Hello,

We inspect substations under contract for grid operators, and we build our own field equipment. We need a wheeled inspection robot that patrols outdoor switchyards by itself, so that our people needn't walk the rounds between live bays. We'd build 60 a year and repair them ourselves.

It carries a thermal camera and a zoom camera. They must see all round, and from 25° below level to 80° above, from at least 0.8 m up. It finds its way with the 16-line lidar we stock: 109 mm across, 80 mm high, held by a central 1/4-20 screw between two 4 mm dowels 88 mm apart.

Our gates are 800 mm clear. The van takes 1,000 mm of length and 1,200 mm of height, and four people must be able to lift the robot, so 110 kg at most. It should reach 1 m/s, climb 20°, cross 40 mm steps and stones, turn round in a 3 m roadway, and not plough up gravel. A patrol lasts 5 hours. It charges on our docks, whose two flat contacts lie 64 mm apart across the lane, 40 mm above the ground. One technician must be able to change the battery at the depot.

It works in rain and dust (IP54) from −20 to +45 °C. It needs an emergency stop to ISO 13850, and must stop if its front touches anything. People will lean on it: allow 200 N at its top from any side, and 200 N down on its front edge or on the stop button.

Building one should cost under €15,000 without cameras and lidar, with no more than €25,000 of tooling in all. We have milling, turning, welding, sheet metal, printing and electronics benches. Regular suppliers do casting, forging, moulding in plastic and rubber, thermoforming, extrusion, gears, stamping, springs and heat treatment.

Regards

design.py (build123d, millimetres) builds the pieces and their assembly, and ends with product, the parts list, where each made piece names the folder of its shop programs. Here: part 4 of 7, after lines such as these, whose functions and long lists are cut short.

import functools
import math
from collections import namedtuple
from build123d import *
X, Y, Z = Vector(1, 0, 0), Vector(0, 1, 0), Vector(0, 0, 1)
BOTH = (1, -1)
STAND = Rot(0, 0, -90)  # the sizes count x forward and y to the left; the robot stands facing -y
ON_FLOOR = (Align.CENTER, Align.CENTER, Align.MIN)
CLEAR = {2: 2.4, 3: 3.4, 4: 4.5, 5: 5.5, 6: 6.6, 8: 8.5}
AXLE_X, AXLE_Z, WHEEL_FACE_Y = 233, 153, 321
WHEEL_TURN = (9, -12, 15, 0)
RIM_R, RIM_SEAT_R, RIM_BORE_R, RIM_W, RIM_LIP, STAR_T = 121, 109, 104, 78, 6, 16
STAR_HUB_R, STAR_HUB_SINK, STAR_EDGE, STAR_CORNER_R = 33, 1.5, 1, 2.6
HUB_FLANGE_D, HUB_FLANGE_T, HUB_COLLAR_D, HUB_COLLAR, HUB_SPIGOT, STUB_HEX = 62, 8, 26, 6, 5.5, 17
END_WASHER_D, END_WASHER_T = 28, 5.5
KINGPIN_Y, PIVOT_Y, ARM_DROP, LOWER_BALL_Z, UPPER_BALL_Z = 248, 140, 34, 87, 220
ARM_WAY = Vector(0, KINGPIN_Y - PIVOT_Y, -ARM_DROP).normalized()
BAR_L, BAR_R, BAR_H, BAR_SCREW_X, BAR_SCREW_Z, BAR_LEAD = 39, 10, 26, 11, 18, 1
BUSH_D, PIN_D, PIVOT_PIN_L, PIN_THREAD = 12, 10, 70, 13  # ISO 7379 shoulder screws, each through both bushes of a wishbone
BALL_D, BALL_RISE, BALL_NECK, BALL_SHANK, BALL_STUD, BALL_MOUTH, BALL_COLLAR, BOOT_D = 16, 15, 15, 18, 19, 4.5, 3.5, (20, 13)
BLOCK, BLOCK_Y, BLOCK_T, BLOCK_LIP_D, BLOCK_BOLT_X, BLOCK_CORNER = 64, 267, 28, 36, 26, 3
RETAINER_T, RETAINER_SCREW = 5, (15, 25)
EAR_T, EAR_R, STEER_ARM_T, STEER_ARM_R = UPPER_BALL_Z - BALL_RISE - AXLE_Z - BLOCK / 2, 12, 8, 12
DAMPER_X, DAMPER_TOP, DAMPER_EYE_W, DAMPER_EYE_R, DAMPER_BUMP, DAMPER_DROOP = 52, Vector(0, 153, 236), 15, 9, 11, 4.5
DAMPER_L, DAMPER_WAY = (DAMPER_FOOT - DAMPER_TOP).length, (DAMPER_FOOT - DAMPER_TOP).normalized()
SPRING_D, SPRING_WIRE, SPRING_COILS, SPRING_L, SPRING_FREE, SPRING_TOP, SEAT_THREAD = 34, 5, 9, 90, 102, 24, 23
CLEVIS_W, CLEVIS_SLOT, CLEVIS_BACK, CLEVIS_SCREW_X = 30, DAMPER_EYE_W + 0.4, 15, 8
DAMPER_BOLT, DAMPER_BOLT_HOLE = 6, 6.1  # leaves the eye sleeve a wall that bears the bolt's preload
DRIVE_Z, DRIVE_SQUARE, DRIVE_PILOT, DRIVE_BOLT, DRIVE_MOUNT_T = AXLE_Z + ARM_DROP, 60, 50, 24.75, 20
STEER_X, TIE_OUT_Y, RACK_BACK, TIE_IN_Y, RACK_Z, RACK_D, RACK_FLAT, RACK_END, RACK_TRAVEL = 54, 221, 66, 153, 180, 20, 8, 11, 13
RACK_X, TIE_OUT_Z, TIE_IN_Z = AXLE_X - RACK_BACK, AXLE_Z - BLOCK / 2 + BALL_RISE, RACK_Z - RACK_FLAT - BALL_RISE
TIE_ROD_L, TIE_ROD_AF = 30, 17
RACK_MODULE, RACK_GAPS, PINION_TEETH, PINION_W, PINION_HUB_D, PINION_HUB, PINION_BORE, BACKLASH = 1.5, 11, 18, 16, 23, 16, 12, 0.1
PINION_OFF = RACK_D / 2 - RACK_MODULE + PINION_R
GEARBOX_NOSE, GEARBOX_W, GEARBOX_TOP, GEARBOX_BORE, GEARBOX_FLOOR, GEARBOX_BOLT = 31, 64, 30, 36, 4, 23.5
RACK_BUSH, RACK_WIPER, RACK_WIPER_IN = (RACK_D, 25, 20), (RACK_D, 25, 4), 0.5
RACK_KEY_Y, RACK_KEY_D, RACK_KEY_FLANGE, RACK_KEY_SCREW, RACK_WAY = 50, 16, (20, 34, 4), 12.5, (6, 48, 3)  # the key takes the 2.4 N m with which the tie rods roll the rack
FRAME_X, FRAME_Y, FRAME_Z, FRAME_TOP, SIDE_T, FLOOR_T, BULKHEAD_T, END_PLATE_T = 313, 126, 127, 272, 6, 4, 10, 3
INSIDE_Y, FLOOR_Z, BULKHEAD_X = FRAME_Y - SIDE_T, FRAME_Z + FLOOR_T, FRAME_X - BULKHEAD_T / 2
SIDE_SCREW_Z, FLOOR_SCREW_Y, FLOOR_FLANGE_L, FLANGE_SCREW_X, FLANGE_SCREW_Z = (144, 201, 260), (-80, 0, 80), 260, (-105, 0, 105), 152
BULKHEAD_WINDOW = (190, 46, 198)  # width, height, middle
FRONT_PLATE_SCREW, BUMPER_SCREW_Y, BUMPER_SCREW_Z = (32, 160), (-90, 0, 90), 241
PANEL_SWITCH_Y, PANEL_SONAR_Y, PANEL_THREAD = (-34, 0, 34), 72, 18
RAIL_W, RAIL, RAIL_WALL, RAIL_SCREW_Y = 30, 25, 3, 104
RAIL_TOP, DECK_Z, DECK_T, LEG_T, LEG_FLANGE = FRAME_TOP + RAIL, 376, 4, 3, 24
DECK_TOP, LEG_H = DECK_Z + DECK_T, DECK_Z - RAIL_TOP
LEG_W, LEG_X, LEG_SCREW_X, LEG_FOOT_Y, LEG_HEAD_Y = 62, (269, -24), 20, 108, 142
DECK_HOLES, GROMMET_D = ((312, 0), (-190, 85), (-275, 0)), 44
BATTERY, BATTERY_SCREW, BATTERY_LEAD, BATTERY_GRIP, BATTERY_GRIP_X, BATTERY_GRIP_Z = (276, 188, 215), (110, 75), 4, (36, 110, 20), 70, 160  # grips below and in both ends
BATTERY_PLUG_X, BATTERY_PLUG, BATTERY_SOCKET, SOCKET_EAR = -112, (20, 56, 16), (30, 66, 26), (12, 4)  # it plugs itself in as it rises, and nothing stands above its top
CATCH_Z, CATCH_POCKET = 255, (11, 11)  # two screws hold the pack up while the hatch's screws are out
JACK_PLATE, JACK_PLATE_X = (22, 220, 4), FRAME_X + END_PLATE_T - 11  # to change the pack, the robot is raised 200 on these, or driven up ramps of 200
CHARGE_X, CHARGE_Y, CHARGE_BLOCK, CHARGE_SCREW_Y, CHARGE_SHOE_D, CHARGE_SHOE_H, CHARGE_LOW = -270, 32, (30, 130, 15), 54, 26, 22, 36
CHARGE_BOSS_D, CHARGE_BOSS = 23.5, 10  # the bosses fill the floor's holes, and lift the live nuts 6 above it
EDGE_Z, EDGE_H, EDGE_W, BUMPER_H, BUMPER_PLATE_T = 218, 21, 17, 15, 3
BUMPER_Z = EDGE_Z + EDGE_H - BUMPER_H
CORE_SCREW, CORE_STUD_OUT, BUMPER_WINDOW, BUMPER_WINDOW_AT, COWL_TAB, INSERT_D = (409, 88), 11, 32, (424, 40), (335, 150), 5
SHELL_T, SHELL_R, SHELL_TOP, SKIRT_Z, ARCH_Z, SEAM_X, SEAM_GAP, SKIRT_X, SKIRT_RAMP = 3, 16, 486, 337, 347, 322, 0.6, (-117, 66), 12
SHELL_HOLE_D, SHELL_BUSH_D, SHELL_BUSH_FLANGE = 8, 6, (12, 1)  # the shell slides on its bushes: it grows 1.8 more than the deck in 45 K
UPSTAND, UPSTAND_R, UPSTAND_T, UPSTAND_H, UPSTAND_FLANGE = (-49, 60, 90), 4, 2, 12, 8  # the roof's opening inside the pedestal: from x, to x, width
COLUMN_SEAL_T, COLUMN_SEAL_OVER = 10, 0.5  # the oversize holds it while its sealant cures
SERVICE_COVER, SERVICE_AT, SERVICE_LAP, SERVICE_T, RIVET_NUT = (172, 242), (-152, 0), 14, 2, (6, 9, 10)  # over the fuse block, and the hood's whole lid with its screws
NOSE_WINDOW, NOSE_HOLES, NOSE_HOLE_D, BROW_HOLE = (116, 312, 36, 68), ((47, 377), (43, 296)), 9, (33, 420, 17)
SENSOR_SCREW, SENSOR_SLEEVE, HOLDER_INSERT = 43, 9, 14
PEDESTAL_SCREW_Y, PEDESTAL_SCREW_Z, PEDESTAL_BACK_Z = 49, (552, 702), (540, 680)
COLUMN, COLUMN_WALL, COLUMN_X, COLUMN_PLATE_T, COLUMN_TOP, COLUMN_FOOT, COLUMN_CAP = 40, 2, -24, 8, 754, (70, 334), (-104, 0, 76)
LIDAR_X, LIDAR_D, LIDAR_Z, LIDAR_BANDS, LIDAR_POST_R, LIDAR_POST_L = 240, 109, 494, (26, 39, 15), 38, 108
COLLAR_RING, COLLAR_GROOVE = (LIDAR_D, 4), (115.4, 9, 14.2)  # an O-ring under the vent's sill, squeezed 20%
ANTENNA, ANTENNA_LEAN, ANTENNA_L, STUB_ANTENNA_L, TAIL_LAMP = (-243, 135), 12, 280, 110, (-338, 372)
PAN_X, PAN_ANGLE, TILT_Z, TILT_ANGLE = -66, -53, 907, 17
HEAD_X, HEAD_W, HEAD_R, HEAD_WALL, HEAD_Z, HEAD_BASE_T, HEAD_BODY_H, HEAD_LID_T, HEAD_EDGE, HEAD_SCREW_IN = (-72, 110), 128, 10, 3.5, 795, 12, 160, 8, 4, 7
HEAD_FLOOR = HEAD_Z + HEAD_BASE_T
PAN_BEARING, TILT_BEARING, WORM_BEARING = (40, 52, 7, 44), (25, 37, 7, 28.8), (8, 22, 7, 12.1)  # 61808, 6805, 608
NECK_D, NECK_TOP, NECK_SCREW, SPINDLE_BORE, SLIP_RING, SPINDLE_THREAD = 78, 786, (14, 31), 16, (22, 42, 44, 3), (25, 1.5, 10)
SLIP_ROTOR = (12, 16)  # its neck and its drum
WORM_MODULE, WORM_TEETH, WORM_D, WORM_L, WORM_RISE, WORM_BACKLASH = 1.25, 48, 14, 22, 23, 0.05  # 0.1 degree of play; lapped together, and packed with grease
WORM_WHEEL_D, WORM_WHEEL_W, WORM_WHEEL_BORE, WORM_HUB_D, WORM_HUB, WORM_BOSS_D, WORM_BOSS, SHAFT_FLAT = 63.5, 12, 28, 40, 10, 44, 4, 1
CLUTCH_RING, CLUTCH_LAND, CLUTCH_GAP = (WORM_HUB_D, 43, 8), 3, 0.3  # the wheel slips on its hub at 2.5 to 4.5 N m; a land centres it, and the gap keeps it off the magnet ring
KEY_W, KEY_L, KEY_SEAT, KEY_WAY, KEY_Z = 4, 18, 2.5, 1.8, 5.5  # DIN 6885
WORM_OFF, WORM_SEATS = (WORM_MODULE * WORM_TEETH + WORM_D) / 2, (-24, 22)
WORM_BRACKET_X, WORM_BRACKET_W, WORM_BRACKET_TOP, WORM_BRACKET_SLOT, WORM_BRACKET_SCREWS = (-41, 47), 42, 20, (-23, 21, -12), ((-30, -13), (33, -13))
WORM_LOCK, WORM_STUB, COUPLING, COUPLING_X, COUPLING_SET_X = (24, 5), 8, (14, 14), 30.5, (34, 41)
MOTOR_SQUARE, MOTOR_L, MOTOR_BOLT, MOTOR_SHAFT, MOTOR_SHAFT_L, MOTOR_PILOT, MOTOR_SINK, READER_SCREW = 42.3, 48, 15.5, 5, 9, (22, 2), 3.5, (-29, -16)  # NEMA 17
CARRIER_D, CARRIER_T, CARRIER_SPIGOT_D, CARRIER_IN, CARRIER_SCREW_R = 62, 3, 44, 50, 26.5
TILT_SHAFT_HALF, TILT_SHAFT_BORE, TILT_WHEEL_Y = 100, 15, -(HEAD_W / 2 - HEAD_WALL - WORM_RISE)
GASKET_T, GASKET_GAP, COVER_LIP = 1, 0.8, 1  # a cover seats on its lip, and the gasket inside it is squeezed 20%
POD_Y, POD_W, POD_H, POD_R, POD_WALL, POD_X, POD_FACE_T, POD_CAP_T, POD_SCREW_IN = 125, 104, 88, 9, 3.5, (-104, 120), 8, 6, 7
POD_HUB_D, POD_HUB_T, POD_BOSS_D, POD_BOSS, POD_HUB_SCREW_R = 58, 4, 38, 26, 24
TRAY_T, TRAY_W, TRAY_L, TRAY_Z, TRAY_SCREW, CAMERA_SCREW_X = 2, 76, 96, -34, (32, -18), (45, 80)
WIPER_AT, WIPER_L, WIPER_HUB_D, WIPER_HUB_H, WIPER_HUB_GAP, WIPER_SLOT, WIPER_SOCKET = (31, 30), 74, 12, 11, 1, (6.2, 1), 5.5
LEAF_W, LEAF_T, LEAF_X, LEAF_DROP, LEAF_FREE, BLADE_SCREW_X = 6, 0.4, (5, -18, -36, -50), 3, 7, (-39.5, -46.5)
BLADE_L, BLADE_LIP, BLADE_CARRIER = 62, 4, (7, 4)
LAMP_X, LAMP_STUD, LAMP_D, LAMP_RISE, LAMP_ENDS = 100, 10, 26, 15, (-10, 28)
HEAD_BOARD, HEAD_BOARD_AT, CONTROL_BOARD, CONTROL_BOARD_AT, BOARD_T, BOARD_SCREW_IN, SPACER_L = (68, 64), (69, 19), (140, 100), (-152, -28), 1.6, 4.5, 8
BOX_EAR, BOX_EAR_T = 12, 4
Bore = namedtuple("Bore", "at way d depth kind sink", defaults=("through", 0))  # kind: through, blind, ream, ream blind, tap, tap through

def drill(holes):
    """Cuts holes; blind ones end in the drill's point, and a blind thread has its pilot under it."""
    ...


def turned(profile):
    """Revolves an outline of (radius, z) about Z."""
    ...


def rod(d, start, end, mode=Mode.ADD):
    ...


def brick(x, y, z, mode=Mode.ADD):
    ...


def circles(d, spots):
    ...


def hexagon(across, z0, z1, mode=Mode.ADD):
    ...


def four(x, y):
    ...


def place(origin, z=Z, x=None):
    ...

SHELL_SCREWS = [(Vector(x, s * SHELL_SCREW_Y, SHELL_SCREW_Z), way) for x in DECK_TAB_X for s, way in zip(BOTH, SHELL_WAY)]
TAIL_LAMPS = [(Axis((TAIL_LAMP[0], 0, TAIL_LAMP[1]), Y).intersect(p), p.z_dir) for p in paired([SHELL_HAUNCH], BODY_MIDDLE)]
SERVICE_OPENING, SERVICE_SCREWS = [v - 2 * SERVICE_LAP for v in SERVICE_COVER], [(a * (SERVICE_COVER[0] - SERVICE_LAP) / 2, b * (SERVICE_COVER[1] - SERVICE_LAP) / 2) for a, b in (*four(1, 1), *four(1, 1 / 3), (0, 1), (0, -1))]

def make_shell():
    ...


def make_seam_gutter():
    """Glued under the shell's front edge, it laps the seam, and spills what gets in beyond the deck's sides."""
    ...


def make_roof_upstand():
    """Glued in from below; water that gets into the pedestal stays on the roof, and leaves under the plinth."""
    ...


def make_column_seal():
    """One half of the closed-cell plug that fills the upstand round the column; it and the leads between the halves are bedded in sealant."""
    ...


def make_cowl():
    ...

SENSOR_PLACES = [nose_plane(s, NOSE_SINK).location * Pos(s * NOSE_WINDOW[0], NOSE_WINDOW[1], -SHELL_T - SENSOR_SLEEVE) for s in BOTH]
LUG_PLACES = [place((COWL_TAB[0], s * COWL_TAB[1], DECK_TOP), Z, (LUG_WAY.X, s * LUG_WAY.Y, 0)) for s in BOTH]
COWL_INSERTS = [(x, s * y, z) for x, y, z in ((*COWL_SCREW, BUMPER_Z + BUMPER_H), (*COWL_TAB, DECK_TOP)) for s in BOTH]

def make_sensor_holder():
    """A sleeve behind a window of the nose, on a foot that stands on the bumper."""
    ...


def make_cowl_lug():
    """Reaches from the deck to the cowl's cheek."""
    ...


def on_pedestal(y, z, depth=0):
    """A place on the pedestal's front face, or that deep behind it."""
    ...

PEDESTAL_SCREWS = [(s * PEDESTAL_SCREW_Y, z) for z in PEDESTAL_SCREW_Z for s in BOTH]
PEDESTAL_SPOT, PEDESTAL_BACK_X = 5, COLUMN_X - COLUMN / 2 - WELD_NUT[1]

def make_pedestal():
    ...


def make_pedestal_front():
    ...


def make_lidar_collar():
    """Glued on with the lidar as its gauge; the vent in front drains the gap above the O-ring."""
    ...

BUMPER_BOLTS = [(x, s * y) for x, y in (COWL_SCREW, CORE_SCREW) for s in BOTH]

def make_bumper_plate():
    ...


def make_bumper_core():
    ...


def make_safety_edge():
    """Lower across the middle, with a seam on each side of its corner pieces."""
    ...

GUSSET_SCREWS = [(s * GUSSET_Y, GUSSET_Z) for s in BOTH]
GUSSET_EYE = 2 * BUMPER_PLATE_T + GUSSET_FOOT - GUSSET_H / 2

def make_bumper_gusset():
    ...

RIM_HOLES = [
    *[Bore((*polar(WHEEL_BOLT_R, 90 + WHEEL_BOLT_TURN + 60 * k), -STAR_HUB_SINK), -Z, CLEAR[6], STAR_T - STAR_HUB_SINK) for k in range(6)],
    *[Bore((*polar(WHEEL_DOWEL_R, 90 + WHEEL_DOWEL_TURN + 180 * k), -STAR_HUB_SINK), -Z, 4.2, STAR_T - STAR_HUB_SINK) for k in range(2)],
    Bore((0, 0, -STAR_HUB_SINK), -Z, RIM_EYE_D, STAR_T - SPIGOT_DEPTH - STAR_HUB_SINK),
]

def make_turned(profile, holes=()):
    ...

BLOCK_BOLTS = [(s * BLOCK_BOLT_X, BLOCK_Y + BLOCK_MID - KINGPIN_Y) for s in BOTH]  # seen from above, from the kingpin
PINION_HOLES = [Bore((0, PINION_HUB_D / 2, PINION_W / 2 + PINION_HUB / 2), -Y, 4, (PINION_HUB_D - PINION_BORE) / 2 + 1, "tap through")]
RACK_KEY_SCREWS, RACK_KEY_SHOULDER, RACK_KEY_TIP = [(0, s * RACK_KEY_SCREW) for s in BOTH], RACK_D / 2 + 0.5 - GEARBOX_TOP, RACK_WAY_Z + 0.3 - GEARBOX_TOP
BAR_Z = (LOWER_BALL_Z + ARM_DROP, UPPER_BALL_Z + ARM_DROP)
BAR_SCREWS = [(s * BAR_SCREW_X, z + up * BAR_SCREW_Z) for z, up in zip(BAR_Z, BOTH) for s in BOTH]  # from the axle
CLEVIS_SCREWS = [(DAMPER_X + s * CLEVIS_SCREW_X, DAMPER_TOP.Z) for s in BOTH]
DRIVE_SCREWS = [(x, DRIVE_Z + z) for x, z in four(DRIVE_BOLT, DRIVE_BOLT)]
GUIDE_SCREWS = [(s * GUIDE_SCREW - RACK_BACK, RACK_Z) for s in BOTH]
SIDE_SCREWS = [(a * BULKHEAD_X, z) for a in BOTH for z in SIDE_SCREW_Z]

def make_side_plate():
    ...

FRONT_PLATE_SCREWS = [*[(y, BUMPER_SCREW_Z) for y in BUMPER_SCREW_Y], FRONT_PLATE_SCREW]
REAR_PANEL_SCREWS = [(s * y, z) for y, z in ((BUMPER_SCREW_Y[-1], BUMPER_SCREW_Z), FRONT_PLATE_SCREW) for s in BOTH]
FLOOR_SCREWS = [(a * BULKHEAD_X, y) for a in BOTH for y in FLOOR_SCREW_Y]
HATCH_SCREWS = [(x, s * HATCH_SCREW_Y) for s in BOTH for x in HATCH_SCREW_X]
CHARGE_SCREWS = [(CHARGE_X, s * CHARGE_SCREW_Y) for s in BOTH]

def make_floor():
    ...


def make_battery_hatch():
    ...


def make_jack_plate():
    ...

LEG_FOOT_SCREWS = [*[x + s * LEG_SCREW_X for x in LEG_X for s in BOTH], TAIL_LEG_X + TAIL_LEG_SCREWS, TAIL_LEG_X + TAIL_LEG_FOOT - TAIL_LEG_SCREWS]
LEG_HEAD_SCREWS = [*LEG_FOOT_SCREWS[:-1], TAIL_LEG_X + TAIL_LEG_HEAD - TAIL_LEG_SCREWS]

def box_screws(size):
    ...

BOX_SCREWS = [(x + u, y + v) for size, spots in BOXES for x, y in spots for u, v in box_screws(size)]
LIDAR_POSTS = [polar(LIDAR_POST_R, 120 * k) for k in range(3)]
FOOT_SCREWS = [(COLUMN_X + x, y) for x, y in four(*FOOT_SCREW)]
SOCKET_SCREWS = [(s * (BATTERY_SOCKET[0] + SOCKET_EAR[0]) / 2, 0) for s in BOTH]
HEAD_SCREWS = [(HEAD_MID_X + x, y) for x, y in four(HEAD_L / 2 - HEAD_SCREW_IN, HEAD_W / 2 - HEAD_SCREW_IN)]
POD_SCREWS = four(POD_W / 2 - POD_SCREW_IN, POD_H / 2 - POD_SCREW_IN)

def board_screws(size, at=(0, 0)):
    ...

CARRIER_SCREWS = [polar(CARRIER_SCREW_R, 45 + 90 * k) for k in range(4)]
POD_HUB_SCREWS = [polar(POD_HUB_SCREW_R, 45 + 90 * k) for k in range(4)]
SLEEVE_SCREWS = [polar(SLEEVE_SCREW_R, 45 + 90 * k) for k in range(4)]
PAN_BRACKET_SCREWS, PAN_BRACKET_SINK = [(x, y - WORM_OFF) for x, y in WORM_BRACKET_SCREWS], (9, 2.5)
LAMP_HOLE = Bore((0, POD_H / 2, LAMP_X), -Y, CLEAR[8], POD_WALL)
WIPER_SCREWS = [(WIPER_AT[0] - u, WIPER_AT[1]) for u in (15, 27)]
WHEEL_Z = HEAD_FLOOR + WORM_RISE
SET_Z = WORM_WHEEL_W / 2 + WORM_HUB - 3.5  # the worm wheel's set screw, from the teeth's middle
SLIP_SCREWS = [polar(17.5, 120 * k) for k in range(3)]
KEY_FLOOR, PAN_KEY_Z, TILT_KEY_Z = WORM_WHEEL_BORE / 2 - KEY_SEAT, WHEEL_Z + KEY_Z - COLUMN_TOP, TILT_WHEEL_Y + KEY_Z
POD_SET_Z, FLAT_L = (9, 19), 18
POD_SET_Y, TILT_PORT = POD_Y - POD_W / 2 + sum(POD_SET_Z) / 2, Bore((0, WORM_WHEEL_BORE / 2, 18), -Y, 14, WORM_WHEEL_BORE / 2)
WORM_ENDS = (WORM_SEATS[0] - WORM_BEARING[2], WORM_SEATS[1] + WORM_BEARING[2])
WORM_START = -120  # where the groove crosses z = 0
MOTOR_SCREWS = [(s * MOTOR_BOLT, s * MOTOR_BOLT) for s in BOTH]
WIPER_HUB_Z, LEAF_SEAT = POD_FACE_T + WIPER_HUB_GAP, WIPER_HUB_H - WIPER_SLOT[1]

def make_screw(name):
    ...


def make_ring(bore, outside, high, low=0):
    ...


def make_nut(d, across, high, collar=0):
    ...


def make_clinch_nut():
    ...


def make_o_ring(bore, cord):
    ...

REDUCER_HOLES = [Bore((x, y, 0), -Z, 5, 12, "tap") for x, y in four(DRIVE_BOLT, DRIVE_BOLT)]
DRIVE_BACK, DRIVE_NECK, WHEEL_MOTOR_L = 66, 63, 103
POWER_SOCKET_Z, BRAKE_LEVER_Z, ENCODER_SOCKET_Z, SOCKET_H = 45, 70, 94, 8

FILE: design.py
def make_reducer():
    """Right-angle planetary reducer: output along z, input toward +y."""
    with BuildPart() as case:
        with BuildSketch():
            RectangleRounded(DRIVE_SQUARE, DRIVE_SQUARE, 4)
        extrude(amount=-DRIVE_BACK)
        rod(DRIVE_PILOT - 0.04, (0, 0, 0), (0, 0, 3))
        middle = DRIVE_SQUARE / 2 - DRIVE_BACK
        rod(DRIVE_SQUARE - 2, (0, 0, middle), (0, DRIVE_NECK, middle))
        brick((-DRIVE_SQUARE / 2, DRIVE_SQUARE / 2), (DRIVE_NECK - 10, DRIVE_NECK), (-DRIVE_BACK, DRIVE_SQUARE - DRIVE_BACK))
        rod(17.1, (0, 0, -30), (0, 0, 3), Mode.SUBTRACT)
        drill(REDUCER_HOLES)
    return case.part


def make_wheel_motor():
    """Servo motor with its brake and encoder cap; two sockets and the brake's hand release stand toward +x."""
    side = DRIVE_SQUARE / 2
    with BuildPart() as motor:
        for start, end, corner in ((0, 8, 4), (8, WHEEL_MOTOR_L - 44, 14), (WHEEL_MOTOR_L - 44, WHEEL_MOTOR_L - 18, 8), (WHEEL_MOTOR_L - 18, WHEEL_MOTOR_L, 22)):
            with BuildSketch(Plane.XY.offset(start)):
                RectangleRounded(DRIVE_SQUARE, DRIVE_SQUARE, corner)
            extrude(amount=end - start)
        for z in (POWER_SOCKET_Z, ENCODER_SOCKET_Z):
            rod(15, (side - 1, 0, z), (side + SOCKET_H, 0, z))
        rod(6, (side - 1, 0, BRAKE_LEVER_Z), (side + 30, 0, BRAKE_LEVER_Z))
        with Locations((side + 30, 0, BRAKE_LEVER_Z)):
            Sphere(7)
    return motor.part


def make_keyed_shaft(d, length, key, inside, journal):
    """A gearmotor's output: z = 0 at the flange, the round-ended key toward +y."""
    r = d / 2 - 0.01
    with BuildPart() as shaft:
        turned([(0, -inside), (journal / 2, -inside), (journal / 2, 3), (r, 3), (r, length - 1), (r - 1, length), (0, length)])
        with BuildSketch(Plane((0, 0, length / 2 + 3), x_dir=Z, z_dir=Y)):
            SlotOverall(length - 10, key - 0.02)
        extrude(amount=d / 2 + 0.4 * key)
    return shaft.part


STEER_MOTOR_H, STEER_SHAFT_L, STEER_SOCKET = 125, 34, (-30, -115)


def make_steering_motor():
    """Planetary servo gearmotor: flange on z = 0, output toward +z."""
    with BuildPart() as case:
        with BuildSketch():
            RectangleRounded(60, 60, 5)
            circles(CLEAR[5], four(GEARBOX_BOLT, GEARBOX_BOLT))
        extrude(amount=-6)
        turned([(0, 3), (GEARBOX_BORE / 2 - 0.02, 3), (GEARBOX_BORE / 2 - 0.02, -3), (26, -3), (26, -56), (24, -56), (24, 20 - STEER_MOTOR_H), (22, 20 - STEER_MOTOR_H), (22, -STEER_MOTOR_H), (0, -STEER_MOTOR_H)])
        rod(13, (0, 0, STEER_SOCKET[1]), (STEER_SOCKET[0], 0, STEER_SOCKET[1]))
        rod(15.1, (0, 0, -20), (0, 0, 3), Mode.SUBTRACT)
    return case.part


PISTON = (SPRING_TOP + 42, SPRING_TOP + 48)


def make_damper_body():
    """From its upper eye along z."""
    with BuildPart() as body:
        turned([(0, 0), (6, 0), (6, SPRING_TOP - 5), (SPRING_D / 2 + 1, SPRING_TOP - 4), (SPRING_D / 2 + 1, SPRING_TOP), (11.5, SPRING_TOP), (11.5, PISTON[1] + 20), (0, PISTON[1] + 20)])
        rod(2 * DAMPER_EYE_R, X * -DAMPER_EYE_W / 2, X * DAMPER_EYE_W / 2)
        rod(PIN_D, X * -10, X * 10, Mode.SUBTRACT)
        rod(18, Z * (PISTON[0] - DAMPER_BUMP), Z * (PISTON[1] + DAMPER_DROOP), Mode.SUBTRACT)
        rod(8.05, Z * PISTON[1], Z * 120, Mode.SUBTRACT)
    return body.part


def make_damper_rod():
    seat, r = SPRING_TOP + SPRING_L, SEAT_THREAD / 2
    with BuildPart() as piston:
        rod(2 * DAMPER_EYE_R, (-DAMPER_EYE_W / 2, 0, DAMPER_L), (DAMPER_EYE_W / 2, 0, DAMPER_L))
        rod(SEAT_THREAD - 1.4, (0, 0, 0), (0, 0, 200), Mode.INTERSECT)
        turned([(0, PISTON[0]), (8.97, PISTON[0]), (8.97, PISTON[1]), (4, PISTON[1]), (4, seat - 6), (r, seat - 6), (r, seat + 8), (6, seat + 14), (6, DAMPER_L), (0, DAMPER_L)])
        rod(PIN_D, (-10, 0, DAMPER_L), (10, 0, DAMPER_L), Mode.SUBTRACT)
    return piston.part


BATTERY_HOLES = [Bore((x, y, 0), Z, 6, 12, "tap") for x, y in four(*BATTERY_SCREW)]


def make_battery():
    with BuildPart() as battery:
        with BuildSketch():
            RectangleRounded(*BATTERY[:2], 8)
        extrude(amount=BATTERY[2])
        chamfer(battery.edges().group_by(Axis.Z)[-1], BATTERY_LEAD)
        below = [Plane((s * BATTERY_GRIP_X, 0, 0)) for s in BOTH]
        ends = [Plane((s * BATTERY[0] / 2, 0, BATTERY_GRIP_Z), x_dir=Z, z_dir=X * -s) for s in BOTH]
        with BuildSketch(*below, *ends):
            RectangleRounded(*BATTERY_GRIP[:2], 8)
        extrude(amount=BATTERY_GRIP[2], mode=Mode.SUBTRACT)
        with Locations((BATTERY_PLUG_X, 0, BATTERY[2] - BATTERY_PLUG[2] - 0.5)):
            Box(BATTERY_PLUG[0] + 0.4, BATTERY_PLUG[1] + 0.4, BATTERY_PLUG[2] + 0.5, align=ON_FLOOR, mode=Mode.SUBTRACT)
        drill(BATTERY_HOLES + [Bore((0, s * BATTERY[1] / 2, CATCH_Z - FRAME_Z), Y * -s, *CATCH_POCKET) for s in BOTH])
    return battery.part


def make_battery_socket():
    """Hangs from z = 0; its tapered nose floats by 3 each way and enters the pack's top, and its leads leave toward -x."""
    length, width, high = BATTERY_SOCKET
    with BuildPart() as socket:
        with BuildSketch():
            RectangleRounded(length + 2 * SOCKET_EAR[0], 20, 4)
            circles(CLEAR[4], SOCKET_SCREWS)
        extrude(amount=-SOCKET_EAR[1])
        brick((-length / 2, length / 2), (-width / 2, width / 2), (-high, 0))
        with BuildSketch(Plane.XY.offset(-high)):
            Rectangle(*BATTERY_PLUG[:2])
        extrude(amount=FRAME_Z + BATTERY[2] - BATTERY_PLUG[2] - DECK_Z + high)
        chamfer(socket.edges().group_by(Axis.Z)[0], BATTERY_LEAD)
    return socket.part


def make_box(size, fins=False, sockets=2):
    """A bought module with two ears, and a row of sockets on top."""
    length, width, high = size
    with BuildPart() as box:
        with BuildSketch():
            RectangleRounded(length + 2 * BOX_EAR, width, 3)
            circles(CLEAR[4], box_screws(size))
        extrude(amount=BOX_EAR_T)
        Box(length, width, high, align=ON_FLOOR)
        if fins:
            with Locations((0, 0, high)):
                with GridLocations(1, 8, 1, int(width // 8) - 1):
                    Box(length - 40, 4, 10, mode=Mode.SUBTRACT)
        with Locations(*[(x, y, high) for x, y in box_sockets(size, sockets)]):
            Box(10, min(14, width / sockets * 1.6 - 3), 5, align=ON_FLOOR)
    return box.part


def box_sockets(size, count):
    return [(a * (size[0] / 2 - 6), size[1] * ((k + 0.5) / (count // 2) - 0.5)) for a in BOTH for k in range(count // 2)]


def make_panel_part(thread, head, high, body, crown=0):
    """A switch, lamp or sensor that goes through a panel at z = 0."""
    top = [(head / 2, high - 1), (head / 2 - 1, high)] + ([(crown / 4, high), (crown / 4, high + 6), (crown / 2, high + 6), (crown / 2, high + 13), (crown / 3, high + 18), (0, high + 19)] if crown else [(thread / 2 - 2, high), (thread / 2 - 2, high - 0.6), (0, high - 0.6)])
    return make_turned([(0, -body), (thread / 2, -body), (thread / 2, 0), (head / 2, 0), *top])


def make_tail_lamp():
    with BuildPart() as lamp:
        with BuildSketch():
            RectangleRounded(24, 56, 5)
        extrude(amount=14)
        fillet(lamp.edges().group_by(Axis.Z)[-1], 4)
        rod(8, (0, 0, 0), (0, 0, -14))
    return lamp.part


def make_pod_lamp():
    """A barrel on a foot; its lens looks toward +x from a sunk bezel."""
    (back, front), r = LAMP_ENDS, LAMP_D / 2
    with BuildPart() as lamp:
        with BuildSketch(Plane.XZ.shift_origin((0, 0, LAMP_RISE))) as half:
            Polygon((back, 0), (front - 0.5, 0), (front - 1, r / 3), (front - 2.5, r - 4), (front, r - 4), (front, r), (back, r), align=None)
            fillet(half.vertices().group_by(Axis.Y)[-1], 3)
        revolve(axis=Axis((0, 0, LAMP_RISE), X))
        rod(14, (0, 0, 0), (0, 0, LAMP_RISE - 5))
        rod(8, (0, 0, 0), (0, 0, -LAMP_STUD))
    return lamp.part


def make_nose_sensor():
    with BuildPart() as sensor:
        with BuildSketch():
            RectangleRounded(NOSE_WINDOW[2] + 4, 2 * SENSOR_SCREW + 10, 4)
            circles(3.2, [(0, s * SENSOR_SCREW) for s in BOTH])
        extrude(amount=-2.5)
        brick((-17, 17), (-33, 33), (-20, 0))
        for s in BOTH:
            rod(18, (0, s * 16, 0), (0, s * 16, 2))
    return sensor.part


def make_tapping_screw():
    return make_turned([(0, -9.5), (1.45, -8), (1.45, 0), (2.8, 0), (2.8, 1.4), (1.6, 2.2), (0, 2.4)])


def make_grommet():
    r = GROMMET_D / 2
    return make_turned([(r - 2, -1.5), (r + 1.5, -1.5), (r + 1.5, 0), (r, 0), (r, DECK_T), (r + 1.5, DECK_T), (r + 1.5, DECK_T + 1.5), (r - 2, DECK_T + 1.5)])


def make_port_bush():
    r = TILT_PORT.d / 2 - 0.03
    return make_turned([(r - 0.6, -5), (r, -5), (r, 0), (r + 1.5, 0), (r + 1.5, 1.2), (r - 0.6, 1.2)])


def make_spacer(d, across, length, stud):
    with BuildPart() as spacer:
        hexagon(across, 0, length)
        rod(d, (0, 0, 0), (0, 0, -stud))
        rod(d, (0, 0, length - stud - 1.5), (0, 0, length), Mode.SUBTRACT)
    return spacer.part


def make_thumb_screw():
    return make_turned([(0, -8), (1.6, -8), (2, -7.6), (2, 0), (4, 0), (4, 6), (8, 6), (8, 9.5), (0, 9.5)])


def make_rivet_nut():
    """As set: its shank has bulged under the roof."""
    r, head, length = RIVET_NUT[0] / 2, RIVET_NUT[1] / 2, RIVET_NUT[2]
    return make_turned([(2, -length), (r, -length), (r, -SHELL_T - 1.5), (head - 0.5, -SHELL_T - 1.5), (head - 0.5, -SHELL_T), (r, -SHELL_T), (r, 0), (head, 0), (head, GASKET_GAP), (2, GASKET_GAP)])


def make_slip_ring():
    with BuildPart() as ring:
        with BuildSketch():
            Circle(SLIP_RING[2] / 2)
            circles(CLEAR[3], SLIP_SCREWS)
        extrude(amount=-SLIP_RING[3])
        rod(SLIP_RING[0], (0, 0, 0), (0, 0, SLIP_RING[1] - 6))
        rod(SLIP_ROTOR[0] + 0.1, (0, 0, 4), (0, 0, SLIP_RING[1]), Mode.SUBTRACT)
        rod(SLIP_ROTOR[1] + 0.1, (0, 0, 4), (0, 0, SLIP_RING[1] - 10), Mode.SUBTRACT)
    return ring.part


def make_slip_rotor():
    with BuildPart() as rotor:
        rod(SLIP_ROTOR[0], (0, 0, 4), (0, 0, SLIP_RING[1]))
        rod(SLIP_ROTOR[1], (0, 0, 4), (0, 0, SLIP_RING[1] - 10))
    return rotor.part


def make_head_motor():
    """Face on z = 0, shaft toward +z."""
    screws = [(-y, z) for y, z in MOTOR_SCREWS]
    with BuildPart() as motor:
        with BuildSketch() as outline:
            Rectangle(MOTOR_SQUARE, MOTOR_SQUARE)
            chamfer(outline.vertices(), 3)
            circles(CLEAR[3], screws)
        extrude(amount=-MOTOR_L)
        rod(MOTOR_PILOT[0] - 0.04, (0, 0, 0), (0, 0, MOTOR_PILOT[1]))
        drill([Bore((0, 0, MOTOR_PILOT[1]), -Z, MOTOR_SHAFT + 0.05, 32), *[Bore((x, y, -MOTOR_L), Z, 6, MOTOR_SINK) for x, y in screws]])
    return motor.part


def make_head_motor_shaft():
    with BuildPart() as shaft:
        rod(MOTOR_SHAFT - 0.02, (0, 0, -30), (0, 0, MOTOR_SHAFT_L))
        brick((MOTOR_SHAFT / 2 - 0.5, 4), (-4, 4), (3, MOTOR_SHAFT_L), Mode.SUBTRACT)
    return shaft.part


COUPLING_HOLES = [Bore((COUPLING[0] / 2, 0, x - COUPLING_X), -X, 3, (COUPLING[0] - MOTOR_SHAFT) / 2 + 0.5, "tap through") for x in COUPLING_SET_X]


def make_coupling():
    """Its sliding disc keeps the worm's thrust and run-out from the motor; hubs and disc are drawn as one."""
    with BuildPart() as coupling:
        add(make_ring(MOTOR_SHAFT, *COUPLING))
        drill(COUPLING_HOLES)
    return coupling.part


def make_lock_screw():
    """Its nose bears on the outer ring of the worm's far bearing, and takes up the end float."""
    with BuildPart() as screw:
        rod(WORM_LOCK[0], (0, 0, WORM_BRACKET_X[0]), (0, 0, WORM_BRACKET_X[0] + WORM_LOCK[1]))
        rod(WORM_BEARING[1] - 0.5, (0, 0, WORM_BRACKET_X[0]), (0, 0, WORM_ENDS[0]))
        hexagon(14, WORM_BRACKET_X[0], WORM_ENDS[0], Mode.SUBTRACT)
    return screw.part


def make_encoder_reader():
    """Stands on the worm bracket and reaches over the magnet ring."""
    nose = (-13, WORM_OFF - 22)
    with BuildPart() as reader:
        with BuildSketch():
            SlotArc(Edge.make_line(READER_SCREW, nose), 9)
            circles(CLEAR[3], [READER_SCREW])
        extrude(amount=4)
        rod(8, (*nose, 0), (*nose, WORM_WHEEL_W / 2 + CLUTCH_GAP + 3.5 - WORM_BRACKET_TOP))
    return reader.part


CAMERA_HOLES = [Bore((0, y, 0), Z, 3, 6, "tap") for y in CAMERA_SCREW_X]


def make_camera(window, body, lens):
    """Stands on its tray and looks toward -y."""
    axis = window[1] - TRAY_Z - TRAY_T
    with BuildPart() as camera:
        brick((-body[0] / 2, body[0] / 2), (32, 32 + body[1]), (0, axis + 24))
        rod(lens, (0, 2, axis), (0, 32, axis))
        rod(lens - 8, (0, 2, axis), (0, 5, axis), Mode.SUBTRACT)
        drill(CAMERA_HOLES)
    return camera.part


def make_wiper_servo():
    with BuildPart() as servo:
        with BuildSketch():
            with Locations((-12.5, 0)):
                Rectangle(39, 12)
            circles(CLEAR[3], [(x - WIPER_AT[0], 0) for x, y in WIPER_SCREWS])
        extrude(amount=-2)
        brick((-10, 7), (-6, 6), (-28, 0))
        rod(4.05, (0, 0, -8), (0, 0, 0), Mode.SUBTRACT)
    return servo.part


def make_wiper_shaft():
    top = WIPER_HUB_Z + WIPER_SOCKET - 0.2
    with BuildPart() as shaft:
        rod(4, (0, 0, -8), (0, 0, top))
        brick((1.5, 3), (-3, 3), (WIPER_HUB_Z, top), Mode.SUBTRACT)
    return shaft.part


BLADE_HOLES = [Bore((x, 0, BLADE_LIP + BLADE_CARRIER[1]), -Z, 2, 3.4, "tap through") for x in BLADE_SCREW_X]


def make_blade_carrier():
    with BuildPart() as carrier:
        with BuildSketch(Plane.XY.offset(BLADE_LIP)):
            with Locations((BLADE_L / 2 - WIPER_L, 0)):
                RectangleRounded(BLADE_L, BLADE_CARRIER[0], 1)
        extrude(amount=BLADE_CARRIER[1])
        drill(BLADE_HOLES)
    return carrier.part


def make_wiper_blade():
    """Its lip hangs on a thin neck, and lies over as it wipes."""
    half = [(0.3, 0), (1.2, BLADE_LIP - 2), (0.3, BLADE_LIP - 2), (0.3, BLADE_LIP - 1), (2, BLADE_LIP - 1), (2, BLADE_LIP)]
    with BuildPart() as blade:
        with BuildSketch(Plane.YZ.offset(-WIPER_L)):
            Polygon(*half, *[(-y, z) for y, z in reversed(half)], align=None)
        extrude(amount=BLADE_L)
    return blade.part


# ---------------------------------------------------------------- places

CORNER_NAMES, AXLE_NAMES = ("front right", "front left", "rear right", "rear left"), ("front", "rear")
CORNER = [Location((a * AXLE_X, 0, 0), (0, 0, 90 - 90 * s)) for a in BOTH for s in (-1, 1)]  # y points out
HAND = [a * s for a in BOTH for s in (-1, 1)]  # which way along a corner's x the nearer end of the robot lies
AT_CORNERS = list(zip(CORNER, HAND))
WHEEL = [c * place((0, WHEEL_FACE_Y, AXLE_Z), Y, -X) * Rot(0, 0, -turn) for c, turn in zip(CORNER, WHEEL_TURN)]
HUB = [w * Pos(0, 0, -STAR_T) for w in WHEEL]
STUB = [w * Pos(0, 0, KINGPIN_Y - WHEEL_FACE_Y) for w in WHEEL]
HUB_BLOCK = [c * place((0, BLOCK_Y, AXLE_Z), Y, -X) for c in CORNER]
DRIVE = [c * place((0, INSIDE_Y - DRIVE_MOUNT_T, DRIVE_Z), Y, -X) for c in CORNER]
OUTPUT = [d * Rot(0, 0, -turn) for d, turn in zip(DRIVE, WHEEL_TURN)]
WHEEL_MOTOR = [c * place((0, INSIDE_Y - DRIVE_MOUNT_T - DRIVE_BACK + DRIVE_SQUARE / 2, DRIVE_Z + DRIVE_NECK), Z, X * h) for c, h in AT_CORNERS]  # sockets toward the nearer end
BELL_AXIS = [Vector(-math.sin(math.radians(turn)), 0, math.cos(math.radians(turn))) for turn in WHEEL_TURN]
SHAFT_AXIS = [ARM_WAY.cross(axis).normalized() for axis in BELL_AXIS]
JOINT_CENTRES = (Vector(0, PIVOT_Y, DRIVE_Z), Vector(0, KINGPIN_Y, AXLE_Z))
LOWER_ARM, UPPER_ARM = ([c * place((0, PIVOT_Y, z), X.cross(ARM_WAY) * h, X * h) for c, h in AT_CORNERS] for z in BAR_Z)
ARMS = [arm for pair in zip(LOWER_ARM, UPPER_ARM) for arm in pair]
PIVOTS = [arm * place((s * BAR_L / 2, 0, 0), X * s) for arm in ARMS for s in BOTH]
PIVOT_ENDS = [arm * place((-PIVOT_PIN_L / 2, 0, 0), -X) for arm in ARMS]
DAMPER = [c * place(DAMPER_TOP + X * h * DAMPER_X, DAMPER_WAY, X) for c, h in AT_CORNERS]
CLEVIS = [c * place(DAMPER_TOP + X * h * DAMPER_X, X * h, Y) for c, h in AT_CORNERS]
STEER_ARM_Z = AXLE_Z - BLOCK / 2 - STEER_ARM_T
STEERING = [Location((a * (RACK_X + PINION_OFF), 0, 0), (0, 0, 90 - 90 * a)) for a in BOTH]
PINION = [s * Pos(0, 0, RACK_Z) for s in STEERING]
STEER_MOTOR = [s * place((0, 0, RACK_Z + GEARBOX_TOP), -Z, -X) for s in STEERING]
RACK_KEYS = [p * Pos(-PINION_OFF, RACK_KEY_Y, GEARBOX_TOP) for p in PINION]
RACK_ENDS = [c * place((-h * RACK_BACK, INSIDE_Y - RACK_WIPER_IN - RACK_WIPER[2], RACK_Z), Y) for c, h in AT_CORNERS]
FRONT, REAR = (place((a * FRAME_X, 0, 0), X * a, Y * a) for a in BOTH)
GUSSETS = [place((FRAME_X + END_PLATE_T, y + GUSSET_EYE, z), -Y, X) for y, z in GUSSET_SCREWS]
SIDE = [place((0, s * FRAME_Y, 0), Y * -s, X * s) for s in (-1, 1)]
LEG_WEB = [(s, s * (FRAME_Y - LEG_T)) for s in (-1, 1)]
LEG_FEET = [(x, s * LEG_FOOT_Y) for s in (-1, 1) for x in LEG_FOOT_SCREWS]
LEG_HEADS = [(x, s * LEG_HEAD_Y) for s in (-1, 1) for x in LEG_HEAD_SCREWS]
TIE_ENDS = {h: (Vector(-h * RACK_BACK, TIE_IN_Y, TIE_IN_Z), Vector(-h * STEER_X, TIE_OUT_Y, TIE_OUT_Z)) for h in BOTH}
TIE_ROD = [c * place((inner + outer) / 2, outer - inner, (outer - inner).cross(Z)) * Pos(0, 0, -TIE_ROD_L / 2) for c, h in AT_CORNERS for inner, outer in [TIE_ENDS[h]]]
CHARGE_PINS = [Pos(CHARGE_X, s * CHARGE_Y, CHARGE_LOW) for s in BOTH]
CHARGE_LUGS = [place((CHARGE_X, s * CHARGE_Y, FRAME_Z + CHARGE_BOSS + 6.8), Z, Y * -s) for s in BOTH]
PANEL = [REAR * Pos(y, BULKHEAD_WINDOW[2], END_PLATE_T) for y in (*PANEL_SWITCH_Y, PANEL_SONAR_Y, -PANEL_SONAR_Y)]
ANTENNAS = [Pos(ANTENNA[0], s * ANTENNA[1], SHELL_TOP) for s in (-1, 1)]
ROOF = Pos(*SERVICE_AT, SHELL_TOP)
LAMPS = [place(at, way, Z.cross(way)) for at, way in TAIL_LAMPS]
HEAD = Location((PAN_X, 0, 0), (0, 0, PAN_ANGLE))
TILT = HEAD * Pos(0, 0, TILT_Z) * Rot(0, -TILT_ANGLE, 0)
POD = [TILT * place((0, s * POD_Y, 0), X, Y) for s in (-1, 1)]  # thermal on the right, daylight on the left
FACE = [p * Pos(0, 0, POD_X[1]) for p in POD]
CAP = [p * place((0, 0, POD_X[0]), -Z, X) for p in POD]
TRAY = [f * place((0, TRAY_Z, 0), Y, X) for f in FACE]
POD_HUB = [TILT * place((0, s * (POD_Y - POD_W / 2), 0), Y * s, X) for s in (-1, 1)]
CARRIER = [HEAD * place((0, s * HEAD_W / 2, TILT_Z), Y * s, X) for s in (-1, 1)]
WORM_BRACKET = [HEAD * Pos(0, -WORM_OFF, WHEEL_Z), HEAD * place((0, TILT_WHEEL_Y, TILT_Z + WORM_OFF), Y, X)]  # pan, tilt
WORM_WHEEL = [Pos(PAN_X, 0, WHEEL_Z), TILT * place((0, TILT_WHEEL_Y, 0), Y, Z)]
TOOTH_OFF = [(turn + 90 + 180 / WORM_TEETH) % (360 / WORM_TEETH) - 180 / WORM_TEETH for turn in (-PAN_ANGLE, -90 - TILT_ANGLE)]
WORM = [b * place((0, 0, 0), X, Y) * Rot(0, 0, -WORM_TEETH * off - WORM_START) for b, off in zip(WORM_BRACKET, TOOTH_OFF)]
WORM_AXIS = [b * place((0, 0, 0), X, Z) for b in WORM_BRACKET]  # x toward the holes for the set screws' key
HEAD_MOTOR = [b * place((WORM_BRACKET_X[1], 0, 0), -X, -Y) for b in WORM_BRACKET]
POD_LAMP = POD[1] * place(LAMP_HOLE.at, Y, Z)
WIPER = FACE[1] * Pos(*WIPER_AT, 0)
LEAF = WIPER * Pos(0, 0, WIPER_HUB_Z + LEAF_SEAT)
HEAD_BOARD_PLACE = HEAD * Pos(*HEAD_BOARD_AT, HEAD_FLOOR + SPACER_L)
HOOD_PLACE = place((*CONTROL_BOARD_AT, DECK_TOP), Z, -Y)
CONTROL_BOARD_PLACE = HOOD_PLACE * Pos(0, 0, SPACER_L)
COLUMN_SEALS = [place((0, 0, SHELL_TOP + UPSTAND_H + 1 - COLUMN_SEAL_T * (s > 0)), Z * s, X) for s in BOTH]
BOARD_POSTS = [board * Pos(x, y, 0) for board, size in ((CONTROL_BOARD_PLACE, CONTROL_BOARD), (HEAD_BOARD_PLACE, HEAD_BOARD)) for x, y in board_screws(size)]


def balls(hand):
    """A corner's four ball joints: centre, way of the shank's end toward the ball, way of the stud."""
    inner, outer = TIE_ENDS[hand]
    tie = (outer - inner).normalized()
    return [(Vector(0, KINGPIN_Y, LOWER_BALL_Z), ARM_WAY, -Z), (Vector(0, KINGPIN_Y, UPPER_BALL_Z), ARM_WAY, -Z), (outer, tie, -Z), (inner, -tie, Z)]


def ball_housings(which):
    return [c * place(at, stud.cross(way).cross(way), stud.cross(way)) for c, h in AT_CORNERS for at, way, stud in balls(h)[which]]


def ball_studs(which):
    return [c * place(at, -stud) for c, h in AT_CORNERS for at, way, stud in balls(h)[which]]


def copies(shape, places):
    return [STAND * p * shape for p in places]


def on_deck(spots):
    return [Pos(x, y, DECK_TOP) for x, y in spots]


def heads(frames, spots, z, way=1):
    """Screws at spots of each frame, their heads on its level z and facing up, or down."""
    return [frame * place((x, y, z), Z * way) for frame in frames for x, y in spots]


def through_side(spots, outside):
    """Screws through the side plates, from outside or inside; spots count from the axle toward the nearer end."""
    return [c * place((h * x, FRAME_Y if outside else INSIDE_Y, z), Y if outside else -Y) for c, h in AT_CORNERS for x, z in spots]


ORIGIN = [Pos()]

CLINCH_NUTS = [
    *heads(SIDE, [(x, FLANGE_SCREW_Z) for x in FLANGE_SCREW_X], SIDE_T + FLOOR_T), *heads(ORIGIN, HATCH_SCREWS, FLOOR_Z),
    *heads(ORIGIN, LEG_HEADS, DECK_Z - LEG_T, -1), *heads(ORIGIN, FOOT_SCREWS, DECK_Z, -1),
]
SCREWS = {  # standard and places
    "Wheel bolt": ("ISO4017 M6x25", heads(WHEEL, [h.at[:2] for h in RIM_HOLES[:6]], 1.6 - STAR_HUB_SINK)),
    "Hub screw": ("ISO10642 M6x16", heads(HUB, [(0, 0)], HUB_SPIGOT + END_WASHER_T)),
    "Retainer screw": ("ISO10642 M4x12", heads(HUB_BLOCK, four(*RETAINER_SCREW), -RETAINER_T, -1)),
    "Knuckle bolt": ("ISO4762 M6x100", heads([c * Pos(0, KINGPIN_Y, 0) for c in CORNER], BLOCK_BOLTS, UPPER_BALL_Z - BALL_RISE)),
    "Damper bolt": (f"ISO4762 M{DAMPER_BOLT}x30", heads(CLEVIS, [(0, 0)], CLEVIS_W / 2)),
    "Pivot bar screw": ("ISO4762 M6x16", through_side(BAR_SCREWS, False)),
    "Damper mount screw": ("ISO4762 M6x14", through_side(CLEVIS_SCREWS, False)),
    "Drive screw": ("ISO4762 M5x35", through_side(DRIVE_SCREWS, True)),
    "Guide screw": ("ISO7380 M5x16", through_side(GUIDE_SCREWS, True)),
    "Steering motor screw": ("ISO4762 M5x16", heads(STEER_MOTOR, four(GEARBOX_BOLT, GEARBOX_BOLT), -6, -1)),
    "Rack key screw": ("ISO7380 M4x10", heads(RACK_KEYS, RACK_KEY_SCREWS, RACK_KEY_FLANGE[2])),
    "Pinion set screw": ("ISO4026 M4x5", [p * place((0, PINION_BORE / 2 + 5, PINION_HOLES[0].at[2]), Y) for p in PINION]),
    "Floor screw": ("ISO10642 M5x16", heads(ORIGIN, FLOOR_SCREWS, FRAME_Z - JACK_PLATE[2], -1)),
    "Side screw": ("ISO7380 M5x14", heads(SIDE, SIDE_SCREWS + [(x, FLANGE_SCREW_Z) for x in FLANGE_SCREW_X], 0, -1)),
    "Battery screw": ("ISO7380 M6x14", heads(ORIGIN, four(*BATTERY_SCREW), FRAME_Z - FLOOR_T, -1)),
    "Hatch screw": ("ISO7380 M5x12", heads(ORIGIN, HATCH_SCREWS, FRAME_Z - FLOOR_T, -1)),
    "Catch screw": ("ISO4017 M8x40", heads(SIDE, [(0, CATCH_Z)], 0, -1)),
    "Socket screw": ("ISO7380 M4x8", heads([Pos(BATTERY_PLUG_X, 0, 0)], SOCKET_SCREWS, DECK_Z - SOCKET_EAR[1], -1)),
    "Charging block screw": ("ISO7380 M5x16", heads(ORIGIN, CHARGE_SCREWS, FLOOR_Z)),
    "Rail screw": ("ISO4762 M5x12", heads(ORIGIN, four(BULKHEAD_X, RAIL_SCREW_Y), FRAME_TOP + RAIL_WALL)),
    "Leg screw": ("ISO7380 M5x14", heads(ORIGIN, LEG_FEET, RAIL_TOP + LEG_T)),
    "Deck screw": ("ISO7380 M5x10", heads(ORIGIN, [(x, s * LEG_HEAD_Y) for s in BOTH for x in LEG_HEAD_SCREWS[:2] + LEG_HEAD_SCREWS[4:]], DECK_TOP)),
    "Column screw": ("ISO4762 M5x20", heads([Pos(COLUMN_X, 0, 0)], four(LEG_SCREW_X, LEG_HEAD_Y), DECK_TOP + COLUMN_PLATE_T)),
    "Foot screw": ("ISO4762 M5x16", heads(ORIGIN, FOOT_SCREWS, DECK_TOP + COLUMN_PLATE_T)),
    "Service screw": ("ISO7380 M4x12", heads([ROOF], SERVICE_SCREWS, GASKET_GAP + SERVICE_T)),
    "Box screw": ("ISO7380 M4x8", heads(ORIGIN, BOX_SCREWS, DECK_TOP + BOX_EAR_T)),
    "Board screw": ("ISO7380 M3x6", heads(BOARD_POSTS, [(0, 0)], BOARD_T)),
    "Post screw": ("ISO7380 M5x14", heads([Pos(LIDAR_X, 0, 0)], LIDAR_POSTS, DECK_Z, -1)),
    "Seat screw": ("ISO10642 M5x16", heads([Pos(LIDAR_X, 0, 0)], LIDAR_POSTS, LIDAR_Z)),
    "Bumper screw": ("ISO7380 M5x16", heads([FRONT], FRONT_PLATE_SCREWS[:-1], END_PLATE_T + BUMPER_PLATE_T)),
    "Panel screw": ("ISO7380 M5x12", heads([FRONT], [FRONT_PLATE_SCREW], END_PLATE_T) + heads([REAR], REAR_PANEL_SCREWS, END_PLATE_T)),
    "Core screw": ("ISO4026 M4x20", heads(ORIGIN, BUMPER_BOLTS[2:], BUMPER_Z - BUMPER_PLATE_T - CORE_STUD_OUT, -1)),
    "Gusset screw": ("ISO7380 M5x14", heads([FRONT], GUSSET_SCREWS, END_PLATE_T + BUMPER_PLATE_T)),
    "Cowl bolt": ("ISO4762 M4x25", heads(ORIGIN, BUMPER_BOLTS[:2], BUMPER_Z - BUMPER_PLATE_T, -1)),
    "Cowl screw": ("ISO7380 M4x10", heads(ORIGIN, [p[:2] for p in COWL_INSERTS[2:]], DECK_Z, -1)),
    "Shell screw": ("ISO7380 M4x10", [place(at + way * SHELL_BUSH_FLANGE[1], way) for at, way in SHELL_SCREWS]),
    "Pedestal screw": ("ISO7380 M4x10", [place((PEDESTAL_BACK_X - PEDESTAL_SPOT, 0, z), -X) for z in PEDESTAL_BACK_Z]),
    "Pedestal front screw": ("ISO7380 M4x12", [on_pedestal(y, z, PEDESTAL_SPOT) for y, z in PEDESTAL_SCREWS]),
    "Neck screw": ("ISO4762 M5x16", heads([Pos(PAN_X, 0, 0)], four(*NECK_SCREW), COLUMN_TOP - COLUMN_PLATE_T, -1)),
    "Slip ring screw": ("ISO4762 M3x8", heads([Pos(PAN_X, 0, COLUMN_TOP)], SLIP_SCREWS, 7 - SLIP_RING[3], -1)),
    "Sleeve screw": ("ISO10642 M4x18", heads([HEAD], SLEEVE_SCREWS, HEAD_FLOOR)),
    "Pan bracket screw": ("ISO7380 M4x16", heads([HEAD], PAN_BRACKET_SCREWS, HEAD_Z + PAN_BRACKET_SINK[1], -1)),
    "Tilt bracket screw": ("ISO7380 M4x12", heads(WORM_BRACKET[1:], WORM_BRACKET_SCREWS, -WORM_RISE - HEAD_WALL, -1)),
    "Motor screw": ("ISO4762 M3x50", heads(HEAD_MOTOR, [(-y, z) for y, z in MOTOR_SCREWS], MOTOR_SINK - MOTOR_L, -1)),
    "Reader screw": ("ISO7380 M3x8", heads(WORM_BRACKET, [READER_SCREW], WORM_BRACKET_TOP + 4)),
    "Worm set screw": ("ISO4026 M3x4", [w * place((MOTOR_SHAFT / 2 - flat + 4, 0, x), X) for w in WORM_AXIS for x, flat in zip(COUPLING_SET_X, (0.01, 0.5))]),
    "Wheel set screw": ("ISO4026 M4x4", [w * place((KEY_FLOOR + KEY_W + 4, 0, SET_Z), X) for w in WORM_WHEEL]),
    "Base screw": ("ISO4762 M4x16", heads([HEAD], HEAD_SCREWS, HEAD_Z + 4, -1)),
    "Lid screw": ("ISO4762 M4x12", heads([HEAD], HEAD_SCREWS, HEAD_FLOOR + HEAD_BODY_H + HEAD_LID_T - 4)),
    "Carrier screw": ("ISO10642 M3x8", heads(CARRIER, CARRIER_SCREWS, CARRIER_T)),
    "Pod hub screw": ("ISO10642 M3x8", heads(POD_HUB, POD_HUB_SCREWS, -POD_HUB_T, -1)),
    "Pod set screw": ("ISO4026 M6x8", [h * place((TILT_BEARING[0] / 2 - SHAFT_FLAT + 8, 0, z), X) for h in POD_HUB for z in POD_SET_Z]),
    "Face screw": ("ISO4762 M4x12", heads(FACE, POD_SCREWS, POD_FACE_T - 4)),
    "Cap screw": ("ISO4762 M4x12", heads(CAP, POD_SCREWS, POD_CAP_T - 4)),
    "Tray screw": ("ISO4762 M3x5", heads(FACE, [(s * TRAY_SCREW[0], TRAY_SCREW[1]) for s in BOTH], -TRAY_T, -1)),
    "Camera screw": ("ISO7380 M3x6", heads(TRAY, [(0, y) for y in CAMERA_SCREW_X], 0, -1)),
    "Servo screw": ("ISO4762 M3x5", heads(FACE[1:], WIPER_SCREWS, -2, -1)),
    "Wiper set screw": ("ISO4026 M3x4", [WIPER * place((5.5, 0, WIPER_HUB_Z + WIPER_SOCKET / 2), X)]),
    "Wiper arm screw": ("ISO7380 M3x4", heads([LEAF], [(0, 0)], LEAF_T)),
    "Blade screw": ("ISO4762 M2x3", heads([LEAF], [(x, 0) for x in BLADE_SCREW_X], LEAF_T - LEAF_DROP)),
}


def screws(name):
    return copies(make_screw(SCREWS[name][0]), SCREWS[name][1])


if __name__ == "__main__":
    assembly = Compound(children=[
        STAND * make_shell(),  # Shell-1
        STAND * make_cowl(),  # Cowl-1
        STAND * make_seam_gutter(),  # Seam gutter-1
        STAND * Pos(0, 0, SHELL_TOP) * make_roof_upstand(),  # Roof upstand-1
        *copies(make_column_seal(), COLUMN_SEALS),  # Column seal
        *copies(make_sensor_holder(), SENSOR_PLACES),  # Sensor holder
        *copies(make_cowl_lug(), LUG_PLACES),  # Cowl lug
        STAND * make_pedestal(),  # Pedestal-1
        STAND * make_pedestal_front(),  # Pedestal front-1
        STAND * Pos(LIDAR_X, 0, SHELL_TOP) * make_lidar_collar(),  # Lidar collar-1
        STAND * Pos(LIDAR_X, 0, SHELL_TOP + sum(COLLAR_GROOVE[1:]) / 2) * make_o_ring(*COLLAR_RING),  # Collar O-ring-1
        STAND * Pos(0, 0, BUMPER_Z - BUMPER_PLATE_T) * make_bumper_plate(),  # Bumper plate-1
        STAND * Pos(0, 0, BUMPER_Z) * make_bumper_core(),  # Bumper core-1
        STAND * Pos(0, 0, EDGE_Z) * make_safety_edge(),  # Safety edge-1
        *copies(make_nut(4, 7, 3.2, 1.8), heads(ORIGIN, BUMPER_BOLTS[2:], BUMPER_Z - BUMPER_PLATE_T, -1)),  # Core nut
        *copies(make_bumper_gusset(), GUSSETS),  # Bumper gusset
        *copies(make_nut(5, 8, 4.7, 1.5), heads([FRONT], GUSSET_SCREWS, 0, -1)),  # Gusset nut
        STAND * Pos(0, 0, FRAME_Z) * make_floor(),  # Floor-1
        STAND * Pos(0, 0, FRAME_Z - FLOOR_T) * make_battery_hatch(),  # Battery hatch-1
        *copies(make_jack_plate(), [place((a * JACK_PLATE_X, 0, FRAME_Z - JACK_PLATE[2]), Z, X * a) for a in BOTH]),  # Jack plate
        *copies(make_clinch_nut(), CLINCH_NUTS),  # Clinch nut
        *copies(make_side_plate(), SIDE),  # Side plate
